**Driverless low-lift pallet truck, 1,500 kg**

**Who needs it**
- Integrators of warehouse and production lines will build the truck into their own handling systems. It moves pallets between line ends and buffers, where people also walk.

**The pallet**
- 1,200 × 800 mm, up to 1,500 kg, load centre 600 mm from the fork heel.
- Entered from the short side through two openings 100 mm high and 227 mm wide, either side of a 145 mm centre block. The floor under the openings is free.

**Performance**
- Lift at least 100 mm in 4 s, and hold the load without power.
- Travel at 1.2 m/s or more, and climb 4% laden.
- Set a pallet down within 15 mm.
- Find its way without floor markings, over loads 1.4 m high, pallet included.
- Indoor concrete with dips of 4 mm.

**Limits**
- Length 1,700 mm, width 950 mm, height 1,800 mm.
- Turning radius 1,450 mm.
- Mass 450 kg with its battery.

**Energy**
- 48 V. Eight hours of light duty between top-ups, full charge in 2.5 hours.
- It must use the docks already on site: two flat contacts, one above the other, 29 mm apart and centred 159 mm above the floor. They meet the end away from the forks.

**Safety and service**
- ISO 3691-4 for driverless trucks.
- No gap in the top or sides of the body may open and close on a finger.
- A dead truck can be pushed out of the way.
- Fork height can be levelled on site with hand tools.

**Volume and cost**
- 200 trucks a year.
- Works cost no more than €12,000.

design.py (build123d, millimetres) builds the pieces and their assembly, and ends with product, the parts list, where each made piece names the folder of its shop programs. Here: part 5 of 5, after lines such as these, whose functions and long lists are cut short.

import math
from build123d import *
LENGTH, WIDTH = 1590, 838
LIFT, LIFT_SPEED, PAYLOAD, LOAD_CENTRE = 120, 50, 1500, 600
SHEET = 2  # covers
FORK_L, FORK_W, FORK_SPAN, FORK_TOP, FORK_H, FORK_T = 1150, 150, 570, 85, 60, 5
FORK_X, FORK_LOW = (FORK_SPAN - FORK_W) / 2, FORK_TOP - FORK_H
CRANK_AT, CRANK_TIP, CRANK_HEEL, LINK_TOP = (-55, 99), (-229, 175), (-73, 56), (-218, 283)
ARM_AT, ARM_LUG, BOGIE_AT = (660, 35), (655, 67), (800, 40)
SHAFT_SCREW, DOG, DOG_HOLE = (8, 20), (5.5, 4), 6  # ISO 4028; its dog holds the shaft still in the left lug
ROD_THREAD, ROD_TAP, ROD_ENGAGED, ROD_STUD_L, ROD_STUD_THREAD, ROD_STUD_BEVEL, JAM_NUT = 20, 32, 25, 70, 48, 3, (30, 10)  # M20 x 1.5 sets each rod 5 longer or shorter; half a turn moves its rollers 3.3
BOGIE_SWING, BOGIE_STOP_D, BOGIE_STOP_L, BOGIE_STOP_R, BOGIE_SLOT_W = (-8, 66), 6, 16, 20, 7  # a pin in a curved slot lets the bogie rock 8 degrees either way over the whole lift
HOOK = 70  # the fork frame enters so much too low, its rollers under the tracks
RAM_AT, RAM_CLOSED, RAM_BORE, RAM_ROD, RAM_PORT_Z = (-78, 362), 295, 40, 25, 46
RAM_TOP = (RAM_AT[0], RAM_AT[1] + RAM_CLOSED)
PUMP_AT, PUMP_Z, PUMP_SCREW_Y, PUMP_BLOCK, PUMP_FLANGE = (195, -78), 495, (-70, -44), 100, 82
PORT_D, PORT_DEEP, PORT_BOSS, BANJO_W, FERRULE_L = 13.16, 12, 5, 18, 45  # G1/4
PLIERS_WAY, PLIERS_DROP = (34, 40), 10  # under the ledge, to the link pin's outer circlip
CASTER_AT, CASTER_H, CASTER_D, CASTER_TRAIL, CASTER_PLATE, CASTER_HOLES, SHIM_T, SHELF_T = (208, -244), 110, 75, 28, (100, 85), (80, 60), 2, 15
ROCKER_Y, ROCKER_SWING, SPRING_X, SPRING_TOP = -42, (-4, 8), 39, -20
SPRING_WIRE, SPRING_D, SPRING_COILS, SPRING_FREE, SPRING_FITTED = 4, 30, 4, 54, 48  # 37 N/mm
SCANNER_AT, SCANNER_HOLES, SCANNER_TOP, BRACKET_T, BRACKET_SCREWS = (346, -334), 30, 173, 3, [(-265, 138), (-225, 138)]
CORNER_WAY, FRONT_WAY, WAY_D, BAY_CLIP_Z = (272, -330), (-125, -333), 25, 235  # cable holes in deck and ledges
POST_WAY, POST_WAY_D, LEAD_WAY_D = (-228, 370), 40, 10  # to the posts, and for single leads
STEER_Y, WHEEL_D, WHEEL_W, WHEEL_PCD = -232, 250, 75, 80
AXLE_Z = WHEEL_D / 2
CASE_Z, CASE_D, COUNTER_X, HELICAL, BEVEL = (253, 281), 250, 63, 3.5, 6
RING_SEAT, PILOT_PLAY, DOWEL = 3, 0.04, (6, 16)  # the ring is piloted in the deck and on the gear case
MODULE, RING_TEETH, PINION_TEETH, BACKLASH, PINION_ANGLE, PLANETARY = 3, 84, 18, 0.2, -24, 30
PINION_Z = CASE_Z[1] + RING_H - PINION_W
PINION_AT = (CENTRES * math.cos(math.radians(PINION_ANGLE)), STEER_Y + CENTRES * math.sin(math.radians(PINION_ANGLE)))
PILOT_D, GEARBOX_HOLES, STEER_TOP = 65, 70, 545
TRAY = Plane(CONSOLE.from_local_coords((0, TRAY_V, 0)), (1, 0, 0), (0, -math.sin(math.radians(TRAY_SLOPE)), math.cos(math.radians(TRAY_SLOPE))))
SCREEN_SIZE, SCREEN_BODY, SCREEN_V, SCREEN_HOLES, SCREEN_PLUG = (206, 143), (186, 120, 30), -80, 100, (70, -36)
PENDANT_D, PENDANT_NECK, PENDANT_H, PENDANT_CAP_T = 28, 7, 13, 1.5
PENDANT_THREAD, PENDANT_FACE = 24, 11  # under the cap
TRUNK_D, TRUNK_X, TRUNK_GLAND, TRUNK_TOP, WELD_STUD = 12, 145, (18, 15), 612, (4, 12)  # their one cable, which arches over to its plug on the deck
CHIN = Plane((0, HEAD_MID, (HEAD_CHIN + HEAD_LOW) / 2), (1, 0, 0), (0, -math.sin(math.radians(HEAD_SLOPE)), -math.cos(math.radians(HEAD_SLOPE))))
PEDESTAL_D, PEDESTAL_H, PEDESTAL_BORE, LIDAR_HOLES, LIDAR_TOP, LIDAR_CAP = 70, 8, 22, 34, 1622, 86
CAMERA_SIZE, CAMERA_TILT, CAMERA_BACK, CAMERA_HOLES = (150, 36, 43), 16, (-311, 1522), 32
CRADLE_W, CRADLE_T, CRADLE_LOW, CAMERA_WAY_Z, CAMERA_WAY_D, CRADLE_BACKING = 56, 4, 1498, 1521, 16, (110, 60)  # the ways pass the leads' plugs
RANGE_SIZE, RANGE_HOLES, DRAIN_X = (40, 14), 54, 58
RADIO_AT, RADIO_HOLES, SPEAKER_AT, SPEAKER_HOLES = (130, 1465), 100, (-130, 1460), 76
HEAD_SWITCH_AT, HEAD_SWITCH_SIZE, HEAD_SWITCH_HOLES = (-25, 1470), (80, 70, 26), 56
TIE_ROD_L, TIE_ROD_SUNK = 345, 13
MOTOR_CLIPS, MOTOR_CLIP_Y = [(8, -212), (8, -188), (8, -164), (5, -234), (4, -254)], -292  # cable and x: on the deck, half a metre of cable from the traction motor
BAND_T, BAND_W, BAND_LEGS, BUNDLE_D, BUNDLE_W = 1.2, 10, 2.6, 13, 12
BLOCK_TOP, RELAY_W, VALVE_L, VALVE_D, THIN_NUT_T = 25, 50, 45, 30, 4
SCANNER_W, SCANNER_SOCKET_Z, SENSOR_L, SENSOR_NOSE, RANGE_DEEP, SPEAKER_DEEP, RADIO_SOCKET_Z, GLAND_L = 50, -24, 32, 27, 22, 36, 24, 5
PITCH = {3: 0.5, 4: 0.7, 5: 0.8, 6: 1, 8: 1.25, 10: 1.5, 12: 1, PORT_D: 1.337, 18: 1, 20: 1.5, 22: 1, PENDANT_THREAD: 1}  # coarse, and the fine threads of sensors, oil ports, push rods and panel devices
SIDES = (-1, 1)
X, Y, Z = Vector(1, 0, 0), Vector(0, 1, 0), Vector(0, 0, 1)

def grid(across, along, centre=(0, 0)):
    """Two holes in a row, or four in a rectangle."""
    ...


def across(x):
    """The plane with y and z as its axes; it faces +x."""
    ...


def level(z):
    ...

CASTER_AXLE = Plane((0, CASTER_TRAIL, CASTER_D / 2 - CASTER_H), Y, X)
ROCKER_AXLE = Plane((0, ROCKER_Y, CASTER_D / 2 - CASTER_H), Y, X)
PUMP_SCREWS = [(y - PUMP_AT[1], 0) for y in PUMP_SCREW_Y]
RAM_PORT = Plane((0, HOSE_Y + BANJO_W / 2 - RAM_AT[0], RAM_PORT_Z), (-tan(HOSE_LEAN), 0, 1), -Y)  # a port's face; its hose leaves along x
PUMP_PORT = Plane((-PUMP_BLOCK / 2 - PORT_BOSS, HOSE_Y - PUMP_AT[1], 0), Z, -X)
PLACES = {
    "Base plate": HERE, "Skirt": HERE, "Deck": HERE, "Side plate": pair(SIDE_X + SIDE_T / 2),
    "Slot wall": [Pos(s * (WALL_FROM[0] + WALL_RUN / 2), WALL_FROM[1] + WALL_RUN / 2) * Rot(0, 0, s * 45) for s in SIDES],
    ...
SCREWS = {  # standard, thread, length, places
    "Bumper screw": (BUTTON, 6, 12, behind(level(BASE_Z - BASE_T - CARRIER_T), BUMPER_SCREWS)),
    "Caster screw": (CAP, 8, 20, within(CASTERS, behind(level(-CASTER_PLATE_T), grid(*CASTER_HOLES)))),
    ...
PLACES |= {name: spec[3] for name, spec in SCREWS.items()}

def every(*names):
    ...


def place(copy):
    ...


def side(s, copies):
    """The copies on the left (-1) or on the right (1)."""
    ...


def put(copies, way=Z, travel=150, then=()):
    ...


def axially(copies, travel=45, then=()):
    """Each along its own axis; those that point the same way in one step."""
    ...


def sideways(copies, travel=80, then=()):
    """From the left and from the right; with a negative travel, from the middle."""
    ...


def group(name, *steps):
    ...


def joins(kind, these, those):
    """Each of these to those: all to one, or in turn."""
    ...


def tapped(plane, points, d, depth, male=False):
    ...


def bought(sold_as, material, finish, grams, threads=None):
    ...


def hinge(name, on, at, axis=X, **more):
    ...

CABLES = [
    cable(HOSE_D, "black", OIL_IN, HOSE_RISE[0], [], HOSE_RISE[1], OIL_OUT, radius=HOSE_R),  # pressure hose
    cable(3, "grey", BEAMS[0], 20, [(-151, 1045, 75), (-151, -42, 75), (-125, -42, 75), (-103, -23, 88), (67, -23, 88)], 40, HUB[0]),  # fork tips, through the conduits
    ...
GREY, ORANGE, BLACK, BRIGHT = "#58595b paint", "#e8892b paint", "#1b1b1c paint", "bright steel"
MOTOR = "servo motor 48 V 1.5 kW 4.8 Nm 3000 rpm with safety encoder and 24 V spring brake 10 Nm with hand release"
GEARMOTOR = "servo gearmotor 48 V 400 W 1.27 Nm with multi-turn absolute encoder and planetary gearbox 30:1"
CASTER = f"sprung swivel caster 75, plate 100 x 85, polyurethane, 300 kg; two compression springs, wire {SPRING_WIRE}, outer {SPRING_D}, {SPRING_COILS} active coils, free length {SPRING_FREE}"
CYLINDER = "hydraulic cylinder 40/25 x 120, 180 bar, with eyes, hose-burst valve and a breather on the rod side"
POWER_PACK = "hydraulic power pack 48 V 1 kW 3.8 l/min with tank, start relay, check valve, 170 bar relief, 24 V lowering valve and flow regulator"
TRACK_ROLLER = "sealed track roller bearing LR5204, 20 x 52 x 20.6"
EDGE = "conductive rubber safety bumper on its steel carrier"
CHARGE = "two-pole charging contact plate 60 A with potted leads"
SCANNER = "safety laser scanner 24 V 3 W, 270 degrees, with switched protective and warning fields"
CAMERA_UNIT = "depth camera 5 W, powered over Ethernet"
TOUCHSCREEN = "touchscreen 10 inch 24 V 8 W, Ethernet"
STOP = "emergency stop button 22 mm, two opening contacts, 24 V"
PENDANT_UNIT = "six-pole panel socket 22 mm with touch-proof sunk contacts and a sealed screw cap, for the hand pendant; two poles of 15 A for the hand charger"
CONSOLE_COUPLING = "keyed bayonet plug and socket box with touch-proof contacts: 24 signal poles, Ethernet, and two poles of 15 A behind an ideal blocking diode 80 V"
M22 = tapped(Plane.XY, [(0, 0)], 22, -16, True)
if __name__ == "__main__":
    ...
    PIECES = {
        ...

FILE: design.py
        "Ring dowel": {"bought": f"ISO2338 {DOWEL[0]}x{DOWEL[1]}"},
        "Motor housing": bought(MOTOR, "aluminium", BLACK, 1700), "Motor stator": bought(MOTOR, "steel", "copper", 4200), "Motor rotor": bought(MOTOR, "steel", BRIGHT, 2200),
        "Motor bearing": bought(MOTOR, "steel", BRIGHT, 106), "Brake disc": bought(MOTOR, "steel", "blackened steel", 250), "Brake magnet": bought(MOTOR, "steel", "zinc steel", 1500),
        "Brake lever": bought(MOTOR, "steel", "#d21f1f plastic", 20), "Encoder": bought(MOTOR, "aluminium", "aluminium", 90), "Motor cap": bought(MOTOR, "aluminium", BLACK, 280),
        "Steering gearbox": bought(GEARMOTOR, "steel", "aluminium", 1900), "Steering shaft": bought(GEARMOTOR, "steel", BRIGHT, 1300, tapped(level(PINION_Z + 0.5), [(0, 0)], 6, 19.5)),
        "Steering motor": bought(GEARMOTOR, "aluminium", BLACK, 1100), "Steering rotor": bought(GEARMOTOR, "steel", BRIGHT, 450),
        "Caster plate": bought(CASTER, "steel", "zinc steel", 410), "Caster fork": bought(CASTER, "steel", "zinc steel", 620),
        "Caster rocker": bought(CASTER, "steel", "zinc steel", 270), "Caster spring": bought(CASTER, "spring steel", "blue paint", 48),
        "Caster wheel": bought(CASTER, "polyurethane", "#a8442a plastic", 420), "Caster cap": bought(CASTER, "steel", "zinc steel", 25),
        "Cylinder barrel": bought(CYLINDER, "steel", BLACK, 2400, tapped(RAM_PORT, [(0, 0)], PORT_D, -PORT_DEEP)), "Cylinder rod": bought(CYLINDER, "steel", "chrome", 1200),
        "Piston seal": bought(CYLINDER, "polyurethane", "blue plastic", 4), "Rod wiper": bought(CYLINDER, "polyurethane", "blue plastic", 3),
        "Pump block": bought(POWER_PACK, "aluminium", "aluminium", 4200, tapped(across(PUMP_BLOCK / 2), PUMP_SCREWS, 8, -16) + tapped(level(BLOCK_TOP), grid(PUMP_FLANGE, PUMP_FLANGE), 6, -16)
                             + tapped(PUMP_PORT, [(0, 0)], PORT_D, -PORT_DEEP)),
        "Hose end": bought("G1/4 banjo end with bonded seals, crimped on a hose EN 857 1SC DN6, 225 bar", "steel", "zinc steel", 70),
        "Banjo bolt": bought("banjo bolt G1/4", "steel", "zinc steel", 35, tapped(level(-BANJO_W + 3), [(0, 0)], PORT_D, -PORT_DEEP, True)),
        "Pump motor": bought(POWER_PACK, "steel", BLACK, 5800),
        "Load roller": bought("load roller 70 x 60, polyurethane on steel, 450 kg, seats for two 6204", "polyurethane", "#c9c9c6 plastic", 560),
        "Bearing inner": {"bought": "BEARING 6204"}, "Bearing outer": {"bought": "BEARING 6204"},  # sealed, 2RS
        "Guide inner": bought(TRACK_ROLLER, "steel", BRIGHT, 70), "Guide roller": bought(TRACK_ROLLER, "steel", BRIGHT, 150),
        "Axle shim": bought("shim ring 20 x 28 x 0.5, steel, DIN 988", "steel", BRIGHT, 1.2),
        "Pin shim": bought("shim ring 20 x 28 x 1, steel, DIN 988", "steel", BRIGHT, 2.4),  # picked from 0.2 to 2 to suit
        "Heel shim": bought("shim ring 25 x 35 x 1, steel, DIN 988", "steel", BRIGHT, 3.7),
        "Shaft shim": bought("shim ring 30 x 42 x 2, steel, DIN 988", "steel", BRIGHT, 10.6),  # picked from 0.5 to 4 to suit the two weldments
        "Arm bush": bought("flanged composite bush 20 x 23 x 21.5, flange 30", "steel", "bronze", 19),
        "Bogie bush": bought("wrapped composite bush 20 x 23 x 10", "steel", "bronze", 8),
        "Shaft bush": bought("wrapped composite bush 30 x 34 x 15", "steel", "bronze", 23),
        "Heel bush": bought("wrapped composite bush 25 x 28 x 15", "steel", "bronze", 14),
        "Link bush": bought("wrapped composite bush 20 x 23 x 25", "steel", "bronze", 19),
        "Pin circlip": bought("shaft circlip DIN 471 20 x 1.2, groove 19 x 1.3", "spring steel", "blackened steel", 1.3),
        "Heel circlip": bought("shaft circlip DIN 471 25 x 1.2, groove 23.9 x 1.3", "spring steel", "blackened steel", 1.9),
        "Jam nut": {"bought": f"ISO4035 M{ROD_THREAD}x{PITCH[ROD_THREAD]}"},
        "Shaft screw": bought("dog point set screw ISO 4028 M8 x 20, 45H", "steel", "blackened steel", 5.5, tapped(Plane.XY, [(0, 0)], SHAFT_SCREW[0], DOG[1] - SHAFT_SCREW[1], True)),
        "Spring pin": bought("slotted spring pin ISO 8752 5 x 40, heavy duty, 17.54 kN", "spring steel", "blackened steel", 3.7),
        "Bogie spring pin": bought("slotted spring pin ISO 8752 3 x 32, heavy duty, 6.32 kN", "spring steel", "blackened steel", 1.1),
        "Bogie stop": bought("slotted spring pin ISO 8752 6 x 16, heavy duty, 26.04 kN", "spring steel", "blackened steel", 2.1),
        "Cheek plug": bought("ribbed push-in plug for a 34 hole", "LDPE", "#58595b plastic", 3),
        "Pinion washer": bought("large or penny washer M6, 25 x 1.5, zinc steel", "steel", "zinc steel", 5.4),

        "Bumper": bought(EDGE, "rubber EPDM", "black rubber", 650), "Bumper carrier": bought(EDGE, "steel", BLACK, 850),
        "Charging plate": bought(CHARGE, "PA6", "#5fae4e plastic", 230), "Charging bar": bought(CHARGE, "copper", "silver", 155),
        "Scanner": bought(SCANNER, "aluminium", "#2c2c2e paint", 170, tapped(Plane.XY, grid(SCANNER_HOLES, 0), 4, -8)), "Scanner window": bought(SCANNER, "PC", "#3a3a3d plastic", 40),
        "Lidar": bought("navigation lidar 10 W, 360 degrees, powered over Ethernet", "aluminium", "#4a4b4d paint", 450, tapped(Plane.XY, grid(LIDAR_HOLES, 0), 5, 9)),
        "Camera": bought(CAMERA_UNIT, "aluminium", GREY, 380, tapped(Plane.XY, grid(CAMERA_HOLES, 0), 4, 8)), "Camera window": bought(CAMERA_UNIT, "PC", "#9a9b9d plastic", 6),
        "Range sensor": bought("infrared range sensor 24 V 1 W", "PC", "black plastic", 60, tapped(level(-SHEET), grid(RANGE_HOLES, 0), 4, -9)),
        "Antenna": bought("self-adhesive Wi-Fi blade antenna", "ABS", "#38393b plastic", 20),
        "Radio": bought("industrial Wi-Fi client 6 W, powered over Ethernet", "aluminium", "aluminium", 480, tapped(Plane.XY, grid(RADIO_HOLES, 0), 4, 9)),
        "Head switch": bought("four-port Ethernet switch 24 V 3 W, which gives its powered ports up to 45 W", "aluminium", "#2c2c2e paint", 220, tapped(Plane.XY, grid(HEAD_SWITCH_HOLES, 0), 4, 9)),
        "Speaker": bought("voice speaker 8 ohm 5 W", "ABS", "black plastic", 140, tapped(Plane.XY, grid(SPEAKER_HOLES, 0), 4, 9)),
        "Light strip": bought("LED signal strip 24 V 5 W with diffuser", "PC", "white plastic", 120),
        "Inductive sensor": bought("inductive sensor M12 x 1, 24 V, 4 mm, with lock nut", "brass", "nickel", 35, tapped(Plane.XY, [(0, 0)], 12, -SENSOR_NOSE, True)),
        "Photo sensor": bought("photoelectric sensor M18 x 1, 24 V, with lock nut and a lead with an M5 plug", "brass", "nickel", 45, tapped(Plane.XY, [(0, 0)], 18, -FORK_T, True)),
        "Sensor hub": bought("sensor junction box, three ways, 24 V", "PA6", "black plastic", 80),
        "Screen": bought(TOUCHSCREEN, "aluminium", "#b4b5b7 paint", 900, tapped(level(-SCREEN_BODY[2]), grid(SCREEN_HOLES, 0), 4, 9)), "Screen glass": bought(TOUCHSCREEN, "glass", "#2a2c30 plastic", 70),
        "Screen gasket": bought(TOUCHSCREEN, "foam", "black rubber", 3),
        "Stop button": bought(STOP, "PA6", "#d8d8d8 plastic", 40, M22), "Stop mushroom": bought(STOP, "PA6", "#d21f1f plastic", 12),
        "Push button": bought("lit push button 22 mm, 24 V", "stainless steel", "#e6e6e6 plastic", 35, M22),
        "Key switch": bought("key switch 22 mm, 24 V, with key", "stainless steel", "stainless steel", 70, M22),
        "Pendant socket": bought(PENDANT_UNIT, "brass", "nickel", 40, M22 + tapped(level(PENDANT_NECK), [(0, 0)], PENDANT_THREAD, PENDANT_FACE - PENDANT_NECK, True)),
        "Pendant cap": bought(PENDANT_UNIT, "aluminium", "#38393b paint", 5, tapped(level(PENDANT_NECK), [(0, 0)], PENDANT_THREAD, PENDANT_H - PENDANT_CAP_T - PENDANT_NECK)),
        "Console hub": bought("junction box, six ways into one gland for a hybrid cable, 24 V signals, Ethernet and 48 V 15 A", "PA6", "black plastic", 140),
        "Console socket": bought(CONSOLE_COUPLING, "aluminium", "aluminium", 240), "Console plug": bought(CONSOLE_COUPLING, "PA6", "black plastic", 45),
        "Weld stud": bought(f"capacitor discharge weld stud ISO 13918 PT M{WELD_STUD[0]} x {WELD_STUD[1]}", "steel", "copper", 1.1, tapped(level(2), [(0, 0)], WELD_STUD[0], WELD_STUD[1] - 2, True)), "Stud nut": {"bought": "ISO10511 M4"},
        "Panel nut": bought("panel nut M22 x 1", "brass", "nickel", 4, tapped(Plane.XY, [(0, 0)], 22, 3)),
        "Battery": bought("lithium iron phosphate battery 48 V 30 Ah in a steel case, with protection board, thermistors, key input, and fused auxiliary and charging sockets", "steel", "#27476e paint", 17000),
        "Main fuse": bought("covered fuse holder 58 V, three ways from one stud: 80 A, 25 A and 5 A", "PA6", "black plastic", 150),
        "Precharge relay": bought("precharge relay 48 V with a 22 ohm 25 W resistor, coil 24 V, covered", "PA6", "black plastic", 110),
        "Contactor": bought("contactor 48 V 100 A, coil 24 V, covered", "PA6", "black plastic", 280),
        "Bus block": bought("covered two-pole bus block 48 V 150 A with fused branches", "PA6", "#7a7c80 plastic", 260),
        "Steering drive": bought("servo drive 48 V 10 A, 30 A peak, 24 V logic, CAN, encoder output, safe torque off", "aluminium", "aluminium", 420),
        "Traction drive": bought("servo drive 48 V 40 A, 120 A peak, 24 V logic, CAN, encoder output, safe torque off", "aluminium", "aluminium", 950),
        "Controller": bought("vehicle controller 24 V 15 W with CAN, Ethernet, sound and 16 inputs", "aluminium", "#2c2c2e paint", 750),
        "Rail": bought("top-hat rail EN 60715 35 x 7.5, 160 long", "steel", "zinc steel", 55),
        "Converter": bought("rail DC converter 48 V to 24 V 10 A with three fused outputs", "PC", "#7a7c80 plastic", 350),
        "Safety relay": bought("programmable safety controller 24 V: 16 safe inputs, speed and angle monitor for two encoders, 8 safe outputs, delayed relay contacts", "PC", "#e6c319 plastic", 260),
        "Ethernet switch": bought("rail Ethernet switch 24 V 3 W, which gives its powered port up to 15 W", "PC", "#2c2c2e plastic", 180),
        "Standoff": {"bought": "STANDOFF M3x12"}, "Thin nut": {"bought": "ISO4035 M8"}, "Lock nut": {"bought": "ISO7040 M8"}, "Tie rod": {"bought": f"ROD M8x{TIE_ROD_L}"},
        **{name: bought(f"ribbed push-in cable bush for a {d} hole", "LDPE", "black plastic", grams) for name, d, grams in (("Deck bush", WAY_D, 2), ("Post bush", POST_WAY_D, 4), ("Lead bush", LEAD_WAY_D, 0.5), ("Camera bush", CAMERA_WAY_D, 1))},
        **{name: bought(f"nylon P-clip {d} mm, 10 wide, M4, black", "PA6", "black plastic", 0.7) for name, (d, _) in zip(("Power clip", "Encoder clip", "Lead clip"), MOTOR_CLIPS[2:])},
        "Bundle clip": bought(f"nylon P-clip {BUNDLE_D} mm, {BUNDLE_W} wide, M5, black", "PA6", "black plastic", 1.2),
        # Screws are class 8.8, those of the drive train 10.9
        **{name: {"bought": f"{standard} M{d}x{length}"} for name, (standard, d, length, _) in SCREWS.items()},
    }

    HANDS = {-1: "left", 1: "right"}
    STIFFENERS, LUGS, PINS, CLIPS, SPRING_PINS, BUSHES = every("Fork stiffener"), every("Tapped lug"), every("Link pin"), every("Pin circlip"), every("Spring pin"), every("Link bush")
    ARM_BUSHES, ROD_BUSHES, SHIMS = every("Arm bush")[:4], every("Arm bush")[4:], every("Pin shim")
    BLADES, CHEEKS, SIDE_PLATES, POSTS = every("Left fork", "Right fork"), every("Left cheek", "Right cheek"), every("Side plate"), every("Post")
    DECK, BACK, BASE, SKIRT = every("Deck"), every("Back plate"), every("Base plate"), every("Skirt")
    HEEL, LEAD_BUSHES = every("Heel beam", "Inner doubler", "Outer doubler"), every("Lead bush")
    CRANK_CHEEKS, SHAFT_BUSHES = every("Crank cheek"), every("Shaft bush")
    BOLTED_GEAR = every("Gear case", "Countershaft bearing", "Taper bearing", "Shaft seal")
    MOTOR_CASE, MOTOR_SHAFT = every("Motor housing", "Motor stator", "Motor bearing", "Brake magnet", "Brake lever", "Encoder", "Motor cap"), every("Motor rotor", "Brake disc")

    BODIES = {
        "chassis": BASE,
        "forks": BLADES + CHEEKS + BACK + STIFFENERS + SPRING_PINS + PINS[5:] + SHIMS[10:] + CLIPS[10:] + every(
            "Fork nose", "Conduit", "Rib", "Shaft lug", "Sensor target", "Guide stud", "Guide inner", "Thrust pad", "Pad screw", "Cross shaft", "Shaft shim", "Shaft screw", "Arm pin",
            "Cheek plug", "Rear cover", "Sleeve side", "Sleeve front", "Rear cover screw", "Photo sensor", "Sensor hub", "Hub screw") + HEEL + LEAD_BUSHES + ["Lead clip-2", "Clip screw-6"],
        "cylinder": every("Cylinder barrel", "Rod wiper") + ["Hose end-1", "Banjo bolt-1"],
        "piston": every("Cylinder rod", "Piston seal"),
        "crank": every("Crank", "Crank cheek", "Torque tube", "Shaft bush", "Heel bush") + BUSHES[:2],
        "steering": BOLTED_GEAR + MOTOR_CASE + every("Slewing gear", "Ring screw", "Motor screw"),
        "traction": every("Wheel shaft", "Wheel centre", "Tyre", "Wheel screw"),
        "countershaft": every("Countershaft"),
        "traction rotor": MOTOR_SHAFT + every("Input pinion"),
        "pinion": every("Steering shaft", "Steering pinion", "Pinion washer", "Pinion screw"),
        "steering rotor": every("Steering rotor"),
        **{f"guide {k + 1}": [copy] for k, copy in enumerate(every("Guide roller"))},
    }
    JOINTS = [
        {"name": "lift", "type": "slide", "on": "chassis", "moves": "forks", "at": [0, *RAM_AT], "axis": [*Z], "range": [0, LIFT]},  # the cylinder's ends stop it
        hinge("cylinder", "chassis", (0, *RAM_AT)),
        {"name": "piston", "type": "slide", "on": "cylinder", "moves": "piston", "at": [0, *RAM_AT], "axis": [*Z], "range": [0, LIFT]},
        hinge("crank", "forks", (0, *CRANK_AT)),
        hinge("steering", "chassis", (0, STEER_Y, CASE_Z[1]), Z, range=[-90, 90]),  # the case's lugs meet the stop pin 9 degrees further on
        hinge("traction", "steering", (0, STEER_Y, AXLE_Z)),
        hinge("countershaft", "steering", (COUNTER_X, STEER_Y, CASE_Z[0]), Z),
        hinge("traction rotor", "steering", (0, STEER_Y, CASE_Z[1]), Z),
        hinge("pinion", "chassis", (*PINION_AT, PINION_Z), Z),
        hinge("steering rotor", "chassis", (*PINION_AT, STEER_TOP), Z),
        *(hinge(f"guide {k + 1}", "forks", at.position) for k, at in enumerate(PLACES["Guide roller"])),
    ]
    LOOPS = [{"between": ["piston", "forks"], "at": [0, *RAM_TOP], "axis": [*X]}]
    STOPS_MET, SPRUNG, WHEELS = [], [], [["traction", "Tyre-1"]]
    for s, hand in HANDS.items():
        x, caster = s * FORK_X, Vector(s * CASTER_AT[0], CASTER_AT[1], CASTER_H)
        BODIES |= {
            f"{hand} link": side(s, every("Lift link") + PINS[:4] + SHIMS[:8] + CLIPS[:8]),
            f"{hand} rod": side(s, every("Push rod", "Rod stud", "Jam nut", "Heel eye", "Rod eye", "Heel pin", "Heel shim", "Heel circlip") + ROD_BUSHES),
            f"{hand} arm": side(s, every("Arm plate", "Arm boss", "Arm web", "Bogie bush", "Bogie stop", "Rod pin", "Arm screw") + ARM_BUSHES),
            f"{hand} bogie": side(s, every("Bogie plate", "Bogie pin", "Bogie spring pin", "Roller axle", "Axle shim", "Bearing inner")),
            f"{hand} swivel": side(s, every("Caster fork", "Caster spring")),
            f"{hand} rocker": side(s, every("Caster rocker", "Caster cap")),
            f"{hand} caster": side(s, every("Caster wheel")),
        }
        JOINTS += [
            hinge(f"{hand} link", "chassis", (x, *LINK_TOP)), hinge(f"{hand} rod", "crank", (x, *CRANK_HEEL)),
            hinge(f"{hand} arm", "forks", (x, *ARM_AT)), hinge(f"{hand} bogie", f"{hand} arm", (x, *BOGIE_AT), range=[*BOGIE_SWING], after={"lift": LIFT}),  # the floor keeps it level
            hinge(f"{hand} swivel", "chassis", caster, Z), hinge(f"{hand} rocker", f"{hand} swivel", caster + ROCKER_AXLE.origin, range=[*ROCKER_SWING]),
            hinge(f"{hand} caster", f"{hand} rocker", caster + CASTER_AXLE.origin),
        ]
        STOPS_MET += [{"joint": f"{hand} rocker", "at": end, "between": side(s, every("Caster rocker", "Caster fork"))} for end in ROCKER_SWING]
        STOPS_MET += [{"joint": f"{hand} bogie", "at": end, "between": side(s, every("Bogie plate", "Bogie stop"))[::2]} for end in BOGIE_SWING]
        SPRUNG += [{"copy": copy, "from": [f"{hand} rocker", [*place(copy).position]], "to": [f"{hand} swivel", [*(place(copy).position + SPRING_FITTED * Z)]]} for copy in side(s, every("Caster spring"))]
        WHEELS += [[f"{hand} caster", *side(s, every("Caster wheel"))]]
        LOOPS += [{"between": [f"{hand} link", "crank"], "at": [x, *CRANK_TIP], "axis": [*X]}, {"between": [f"{hand} rod", f"{hand} arm"], "at": [x, *ARM_LUG], "axis": [*X]}]
    for k, roller in enumerate(every("Load roller")):
        BODIES[f"roller {k + 1}"] = [roller, *every("Bearing outer")[2 * k:2 * k + 2]]
        JOINTS.append(hinge(f"roller {k + 1}", f"{HANDS[SIDES[k // 2]]} bogie", place(roller).position))
        WHEELS.append([f"roller {k + 1}", roller])

    # MAG fillet welds on the frames; TIG, dressed flush, on the covers and the head
    WELDS = [
        (SKIRT + SIDE_PLATES + every("Slot wall"), BASE), (every("Slot wall"), SIDE_PLATES), (every("Caster shelf"), SIDE_PLATES), (every("Caster shelf"), every("Slot wall")),
        (every("Ledge"), SIDE_PLATES), (every("Ledge"), SKIRT), (SIDE_PLATES + SKIRT, DECK), (every("Track bar"), SIDE_PLATES),
        (every("Link lug", "Cylinder lug", "Pump bracket", "Sensor bar", "Home bracket", "Stop pin"), DECK), (every("Long boss"), SIDE_PLATES),
        (LUGS[:2], every("Ledge")), (LUGS[2:4], every("Ledge")), (LUGS[4:8], SIDE_PLATES), (LUGS[8:10], SIDE_PLATES), (LUGS[10:11], SKIRT), (LUGS[11:], every("Head beam")),
        (every("Fork nose"), BLADES), (STIFFENERS, BLADES), (every("Conduit"), BLADES), (BLADES + STIFFENERS + CHEEKS + HEEL + every("Rib", "Shaft lug", "Sensor target"), BACK),
        (CHEEKS + every("Inner doubler", "Outer doubler", "Rib", "Shaft lug"), every("Heel beam")), (every("Outer doubler"), CHEEKS), (every("Guide stud"), CHEEKS),
        (CRANK_CHEEKS, every("Crank")), (CRANK_CHEEKS[1:3], every("Torque tube")), (every("Rod stud"), every("Push rod")), (every("Rod eye"), every("Push rod")), (every("Arm plate"), every("Arm web")), (every("Arm boss"), every("Arm plate")),
        (every("Foot bar"), POSTS), (every("Head bar"), POSTS), (every("Short boss"), POSTS), (every("Head front", "Head beam"), every("Head shell")),
        (every("Cradle backing"), every("Head front")), (every("Front cover", "Recess cheek"), every("Console")), (every("Hood hook"), every("Scanner hood")),
        (every("Sleeve side", "Sleeve front"), every("Rear cover")), (every("Sleeve side"), every("Sleeve front")), (every("Weld stud"), every("Front cover")), (every("Console lug"), every("Top guard")),
    ]
    PRESSED = [
        (SHAFT_BUSHES, CRANK_CHEEKS), (every("Heel bush"), CRANK_CHEEKS), (BUSHES[:2], every("Crank")), (BUSHES[2:], every("Link lug")),
        (ARM_BUSHES, every("Arm plate")), (ROD_BUSHES, every("Rod eye")), (every("Bogie bush"), every("Arm plate")), (every("Bearing outer"), every("Load roller")),
        (every("Bogie spring pin"), every("Bogie plate")), (every("Bogie stop"), every("Arm plate")), (SPRING_PINS, STIFFENERS[::3]), (every("Ring dowel"), every("Slewing ring")),
        (every("Standoff"), every("Electrical plate")), (every("Cheek plug"), every("Right cheek")),
        (every("Deck bush")[:3], DECK), (every("Deck bush")[3:], every("Ledge")), (every("Post bush"), SIDE_PLATES), (LEAD_BUSHES, every("Inner doubler")), (every("Camera bush"), every("Cradle backing")),
    ]
    # The antennas' tape, the charging bars' potting, and threadlocker on screws that are set or that turn; all other screws have it too, but no join
    GLUED = [
        (every("Antenna"), every("Head shell")), (every("Pad screw"), every("Guide stud")), (every("Wheel screw"), every("Wheel shaft")), (every("Pinion screw"), every("Steering shaft")),
        (every("Ring screw", "Motor screw"), every("Gear case")), (every("Deck screw"), every("Slewing ring")), (every("Arm screw"), every("Arm plate")),
        (every("Shaft screw"), ["Shaft lug-1"]), (every("Charging bar"), every("Charging plate")),
    ]
    SNAPPED = [(CLIPS[:12], PINS), (CLIPS[12:], every("Guide stud")), (every("Heel circlip"), every("Heel pin")), (every("Converter", "Safety relay", "Ethernet switch"), every("Rail"))]

    def secured(ends, travel, then=()):
        """A shim and a circlip on each of these ends of the link pins."""
        return axially(SHIMS[ends], travel, then) + axially(CLIPS[ends], travel, then)

    def load_roller(k):
        inner, outer = (every(name)[2 * k:2 * k + 2] for name in ("Bearing inner", "Bearing outer"))
        return group(f"load roller {k + 1}", put([f"Load roller-{k + 1}"]), put([inner[0], outer[0]], -X, 30), put([inner[1], outer[1]], X, 30))

    def leg(s):
        """A push rod with its roller arm and bogie. Its heel eye is turned until the lowered fork lies level, and locked."""
        hand, of = HANDS[s], lambda *names: side(s, every(*names))
        near, pins = s + 1, of("Bogie spring pin")
        return [
            *group(f"{hand} rod weldment", put(of("Push rod")), put(of("Rod eye"), X), axially(of("Rod stud")), axially(side(s, ROD_BUSHES), 25),
                   *(put(of(name), Plane(place("Rod stud-1")).z_dir, 45) for name in ("Jam nut", "Heel eye"))),
            *load_roller(near), *load_roller(near + 1),
            *group(f"{hand} bogie", put(of("Bogie plate")), put([f"@load roller {near + 1}", f"@load roller {near + 2}"]), put(of("Axle shim")), put(of("Roller axle"), X), put(pins[:2] + pins[3:5])),
            *group(f"{hand} leg", put(of("Arm web")), put(of("Arm plate")), put(of("Arm boss")), axially(side(s, ARM_BUSHES) + of("Bogie bush"), 25),
                   put([f"@{hand} bogie"]), put(of("Bogie pin"), X), put(pins[2::3]), axially(of("Bogie stop"), 20), put([f"@{hand} rod weldment"]), put(of("Rod pin"), X), axially(of("Arm screw"), 20)),
        ]

    def post(s):
        of = lambda *names: side(s, every(*names))
        return group(f"{HANDS[s]} post", put(of("Post")), put(of("Foot bar"), -Z, 300), put(of("Head bar")), axially(of("Short boss")), axially(of("Light strip")), axially(of("Strip screw")))

    def corner_scanner(s):
        of = lambda *names: side(s, every(*names))
        return group(f"{HANDS[s]} scanner", put(of("Scanner", "Scanner window")), put(every(f"{HANDS[s].title()} scanner bracket")), axially(of("Scanner screw")))

    def stroke(*heights):
        """The forks pass these heights, and the bogies stay flat on the floor."""
        arm, rise = math.dist(ARM_AT, BOGIE_AT), BOGIE_AT[1] - ARM_AT[1]
        swing = lambda lift: round(math.degrees(math.asin((lift - rise) / arm) + math.asin(rise / arm)), 1)
        return [{"move": {"lift": to, "left bogie": swing(to), "right bogie": swing(to)}, "seconds": abs(to - start) / LIFT_SPEED, "steady": True} for start, to in zip(heights, heights[1:])]

    HEIGHTS = [0, 35, 60, 80, 95, 110, LIFT]

    ORDER = [
        *group("chassis weldment", put(BASE), put(SIDE_PLATES), put(every("Slot wall")), put(every("Caster shelf")), sideways(every("Ledge"), 200), put(LUGS[:4], -Z, 40),
               group("deck weldment", put(DECK), put(every("Link lug", "Home bracket"), -Z), put(every("Cylinder lug", "Pump bracket", "Sensor bar", "Stop pin"))),
               put(["@deck weldment"], -Y, 450), put(SKIRT, Z, 500), sideways(every("Track bar", "Long boss")), sideways(LUGS[4:10], -40), put(LUGS[10:11], Y, 40)),
        *put(["@chassis weldment"]), *sideways(BUSHES[2:], -40), *put(every("Deck bush")[:3], Z, 450),
        *(step for s in SIDES for step in put(side(s, every("Deck bush")[3:]), Z, 20, [-s * 180 * X, -200 * Z])), *axially(every("Post bush"), 30, [450 * Z]),
        *put(every("Lift link"), Y, 200), *sideways(PINS[2:4], -110, [250 * Y]), *secured(slice(4, 8), 12, [200 * Y]),
        *put(every("Bundle clip"), X, 100), *axially(every("Bundle screw")), *axially(every("Inductive sensor")[:1], 35, [-50 * Z, 150 * X, -300 * Z]),
        *group("power pack", put(every("Pump block", "Pump motor")), axially(every("Flange screw"), 200)), *put(["@power pack"], Z, 400), *axially(every("Pump screw")),
        *leg(-1), *leg(1),
        *group("crank weldment", put(every("Torque tube")), sideways(CRANK_CHEEKS[1:3]), sideways(every("Crank")), sideways(CRANK_CHEEKS[::3]),
               sideways(SHAFT_BUSHES[1:3], 20, [80 * Y]), axially(SHAFT_BUSHES[::3] + every("Heel bush")), sideways(BUSHES[:2])),
        *group("fork frame", put(BLADES), put(every("Conduit"), -Z), put(STIFFENERS, -Z), put(every("Fork nose"), Y), put(BACK, -Y), put(CHEEKS, -Y, 200),
               put(every("Inner doubler", "Outer doubler"), -Y), put(every("Heel beam"), -Y), put(every("Rib", "Shaft lug", "Sensor target"), -Y), axially(every("Guide stud")),
               axially(LEAD_BUSHES + ["Lead clip-2"], 20), axially(["Clip screw-6"]),
               axially(every("Photo sensor"), 20), axially(every("Sensor hub")), axially(every("Hub screw")),
               put(["@crank weldment"], -Y, 250), put(every("Shaft shim"), -Z, 100), put(every("Cross shaft"), X, 620), axially(every("Shaft screw", "Cheek plug")),
               put(["@left leg", "@right leg"], -Z), sideways(every("Arm pin"), -150), put(SPRING_PINS, -Z, 60),
               sideways(every("Heel pin"), -75), axially(every("Heel shim"), 15), axially(every("Heel circlip"), 15),
               *(put([inner, outer], Plane(place(inner)).z_dir, 40) for inner, outer in zip(every("Guide inner"), every("Guide roller"))),
               axially(CLIPS[12:], 15), sideways(every("Pad screw"), -40), axially(every("Thrust pad"), 15)),
        {"put": ["@fork frame"], "path": [[0, 0, -HOOK], [0, 300, 0]]},
        *sideways(PINS[:2], -110, [-350 * Z]), *secured(slice(1, 3), 60, [-350 * Z]),
        *secured(slice(0, 1), 15, [-PLIERS_DROP * Z, -200 * X]), *secured(slice(3, 4), 15, [-PLIERS_DROP * Z, 200 * X]),
        *put(every("Cylinder barrel", "Cylinder rod", "Piston seal", "Rod wiper"), -Y, 100, [450 * Z]), *put(PINS[4:], -X, 70, [450 * Z]), *secured(slice(8, 12), 12, [-60 * Y, 450 * Z]),
        *put(every("Hose end"), Z, 400), *axially(every("Banjo bolt"), 35),
        *group("steering gear", put(every("Steering gearbox", "Steering shaft", "Steering motor", "Steering rotor")), put(every("Steering pinion"), -Z, 40),
               axially(every("Pinion washer")), axially(every("Pinion screw"))),
        *put(["@steering gear"], Z, 450), *axially(every("Gearbox screw")),
        *group("drive unit", put(BOLTED_GEAR + every("Input pinion", "Countershaft", "Wheel shaft")), put(every("Wheel centre", "Tyre"), -X), axially(every("Wheel screw")),
               put(every("Slewing gear", "Slewing ring")), axially(every("Ring screw", "Ring dowel"))),
        *put(["@drive unit"], -Z, 320), *axially(every("Deck screw")), *put(MOTOR_CASE + MOTOR_SHAFT, Z, 120), *axially(every("Motor screw")),
        *put(every("Caster shim"), -Z), *(step for s in SIDES for step in put(side(s, every("Caster plate", "Caster fork", "Caster rocker", "Caster spring", "Caster wheel", "Caster cap")), -Z)), *axially(every("Caster screw")),
        *axially(every("Inductive sensor")[1:]), *axially(every("Power clip", "Encoder clip") + ["Lead clip-1"], 20), *axially(every("Clip screw")[:5]),
        *axially(every("Console socket"), 400), *axially(every("Socket screw")),
        *put(every("Battery tray"), Z, 400), *put(every("Tie rod"), Z, 40), *put(every("Thin nut"), Z, 400),
        *put(every("Battery"), Z, 400), *put(every("Battery bar"), Z, 100), *axially(every("Lock nut")),
        *post(-1), *post(1), *put(["@left post", "@right post"], Z, 350), *axially(every("Post screw")),
        *group("electrics", put(every("Electrical plate")), put(every("Standoff"), Y, 20), axially(every("Main fuse", "Contactor", "Precharge relay", "Bus block", "Steering drive", "Traction drive", "Controller", "Rail")),
               axially(every("Unit screw", "Rail screw")), axially(["Lead clip-3"], 20), axially(["Clip screw-7"]),
               axially(every("Converter", "Safety relay", "Ethernet switch", "Output board")), axially(every("Board screw"))),
        *put(["@electrics"], Z, 400), *axially(every("Panel screw")),
        *group("guard", put(every("Top guard")), put(every("Console lug"), -Y)), *put(["@guard"], Z, 850), *axially(every("Guard screw")),
        *group("camera mount", put(every("Camera cradle")), axially(every("Camera", "Camera window")), axially(every("Camera screw"), 15)),
        *group("head", put(every("Head beam")), sideways(LUGS[11:], -40), put(every("Head shell"), Z, 250),
               group("head face", put(every("Head front")), put(every("Cradle backing"), Y)), put(["@head face"], -Y),
               put(every("Lidar pedestal")), put(every("Lidar")), axially(every("Lidar screw")), put(["@camera mount"], -Y), axially(every("Cradle screw", "Camera bush")),
               put(every("Range sensor"), -CHIN.z_dir, 20), axially(every("Range screw")), sideways(every("Antenna"))),
        *put(["@head"], Z, 200), *axially(every("Head screw"), 60, [80 * Y]),
        *group("lid", put(every("Head lid")), axially(every("Radio", "Head switch", "Speaker")), axially(every("Radio screw"))),
        *put(["@lid"], Y, 80), *axially(every("Lid screw")),
        *corner_scanner(-1), *corner_scanner(1), *put(["@left scanner"], -X), *put(["@right scanner"], X), *axially(every("Bracket screw")),
        *(step for s, hand in HANDS.items() for step in group(f"{hand} hood", put(side(s, every("Scanner hood"))), put(side(s, every("Hood hook")))) + put([f"@{hand} hood"], s * X, 62, [-250 * Y])),
        *axially(every("Hood screw")),
        *put(every("Bumper", "Bumper carrier"), -Z, 60), *axially(every("Bumper screw")),
        *put(every("Charging plate", "Charging bar"), -Y, 60), *axially(every("Charging screw")),
        *group("front", put(every("Front cover")), put(every("Recess cheek"), Y), put(every("Console")), axially(every("Weld stud"), 20), axially(every("Screen", "Screen glass", "Screen gasket")),
               put(every("Screen clamp"), -TRAY.z_dir, 60), axially(every("Screen screw")),
               axially(every("Stop button", "Stop mushroom", "Key switch", "Push button", "Pendant socket", "Pendant cap")), axially(every("Panel nut")), axially(every("Console hub")), axially(every("Stud nut"))),
        *axially(every("Console plug")), *put(["@front"], -Y, 250), *axially(every("Cover screw", "Console screw")),
        *group("rear", put(every("Rear cover")), put(every("Sleeve side"), -Z), put(every("Sleeve front"), -Y)), *put(["@rear"], Z, 480), *axially(every("Rear cover screw")),
    ]

    product = {
        "name": "Driverless low-lift pallet truck, 1500 kg",
        "yearly": 200,
        "pieces": PIECES,
        "bodies": BODIES,
        "joins": [join for kind, pairs in (("weld", WELDS), ("press", PRESSED), ("snap", SNAPPED), ("glue", GLUED)) for these, those in pairs for join in joins(kind, these, those)],
        "joints": JOINTS,
        "stops": STOPS_MET,
        "loops": LOOPS,
        "springs": SPRUNG,
        "couples": [
            {"follows": "pinion", "drive": "steering", "ratio": -RING_TEETH / PINION_TEETH, "between": ["Steering pinion-1", "Slewing gear-1"]},
            # The planetary, bevel and helical teeth inside the bought gearboxes are left out
            {"follows": "steering rotor", "drive": "pinion", "ratio": PLANETARY, "between": ["Steering rotor-1", "Steering shaft-1"], "unit": True},
            {"follows": "countershaft", "drive": "traction", "ratio": BEVEL, "between": ["Countershaft-1", "Wheel shaft-1"], "unit": True},
            {"follows": "traction rotor", "drive": "countershaft", "ratio": -HELICAL, "between": ["Input pinion-1", "Countershaft-1"], "unit": True},
        ],
        "drives": [
            {"joint": "lift", "by": ["Cylinder barrel-1", "Cylinder rod-1"], "rated": 21000, "peak": 21000, "speed": LIFT_SPEED, "brake": True},  # 170 bar; the check valve holds, as a brake would
            {"joint": "steering", "by": ["Steering motor-1", "Steering rotor-1"], "rated": 150, "peak": 400, "speed": 90},
            {"joint": "traction", "by": ["Motor stator-1", "Motor rotor-1"], "rated": 94, "peak": 280, "speed": 690, "brake": True},  # a 4% ramp with full load takes 140, on short-time overload
        ],
        "tools": [{"on": "Left fork-1", "at": [0, LOAD_CENTRE, FORK_TOP], "payload_kg": PAYLOAD}],
        "rolls": {"along": [*-Y], "driven_by": "traction", "wheels": WHEELS},
        "carries": [{"on": BLADES, "newtons": round(PAYLOAD * 9.81)}],
        "cables": CABLES,
        "order": ORDER,
        "show": [
            {"move": {"traction": -240}, "seconds": 1}, *stroke(*HEIGHTS), {"move": {"traction": 240}, "seconds": 1.4},
            {"move": {"steering": 90}, "seconds": 1}, {"move": {"steering": 0}, "seconds": 1}, *stroke(*HEIGHTS[::-1]),
        ],
        "spec": {"size": [LENGTH, WIDTH, LIDAR_TOP], "grams": 402000, "volts": 48, "run_hours": 8},
    }
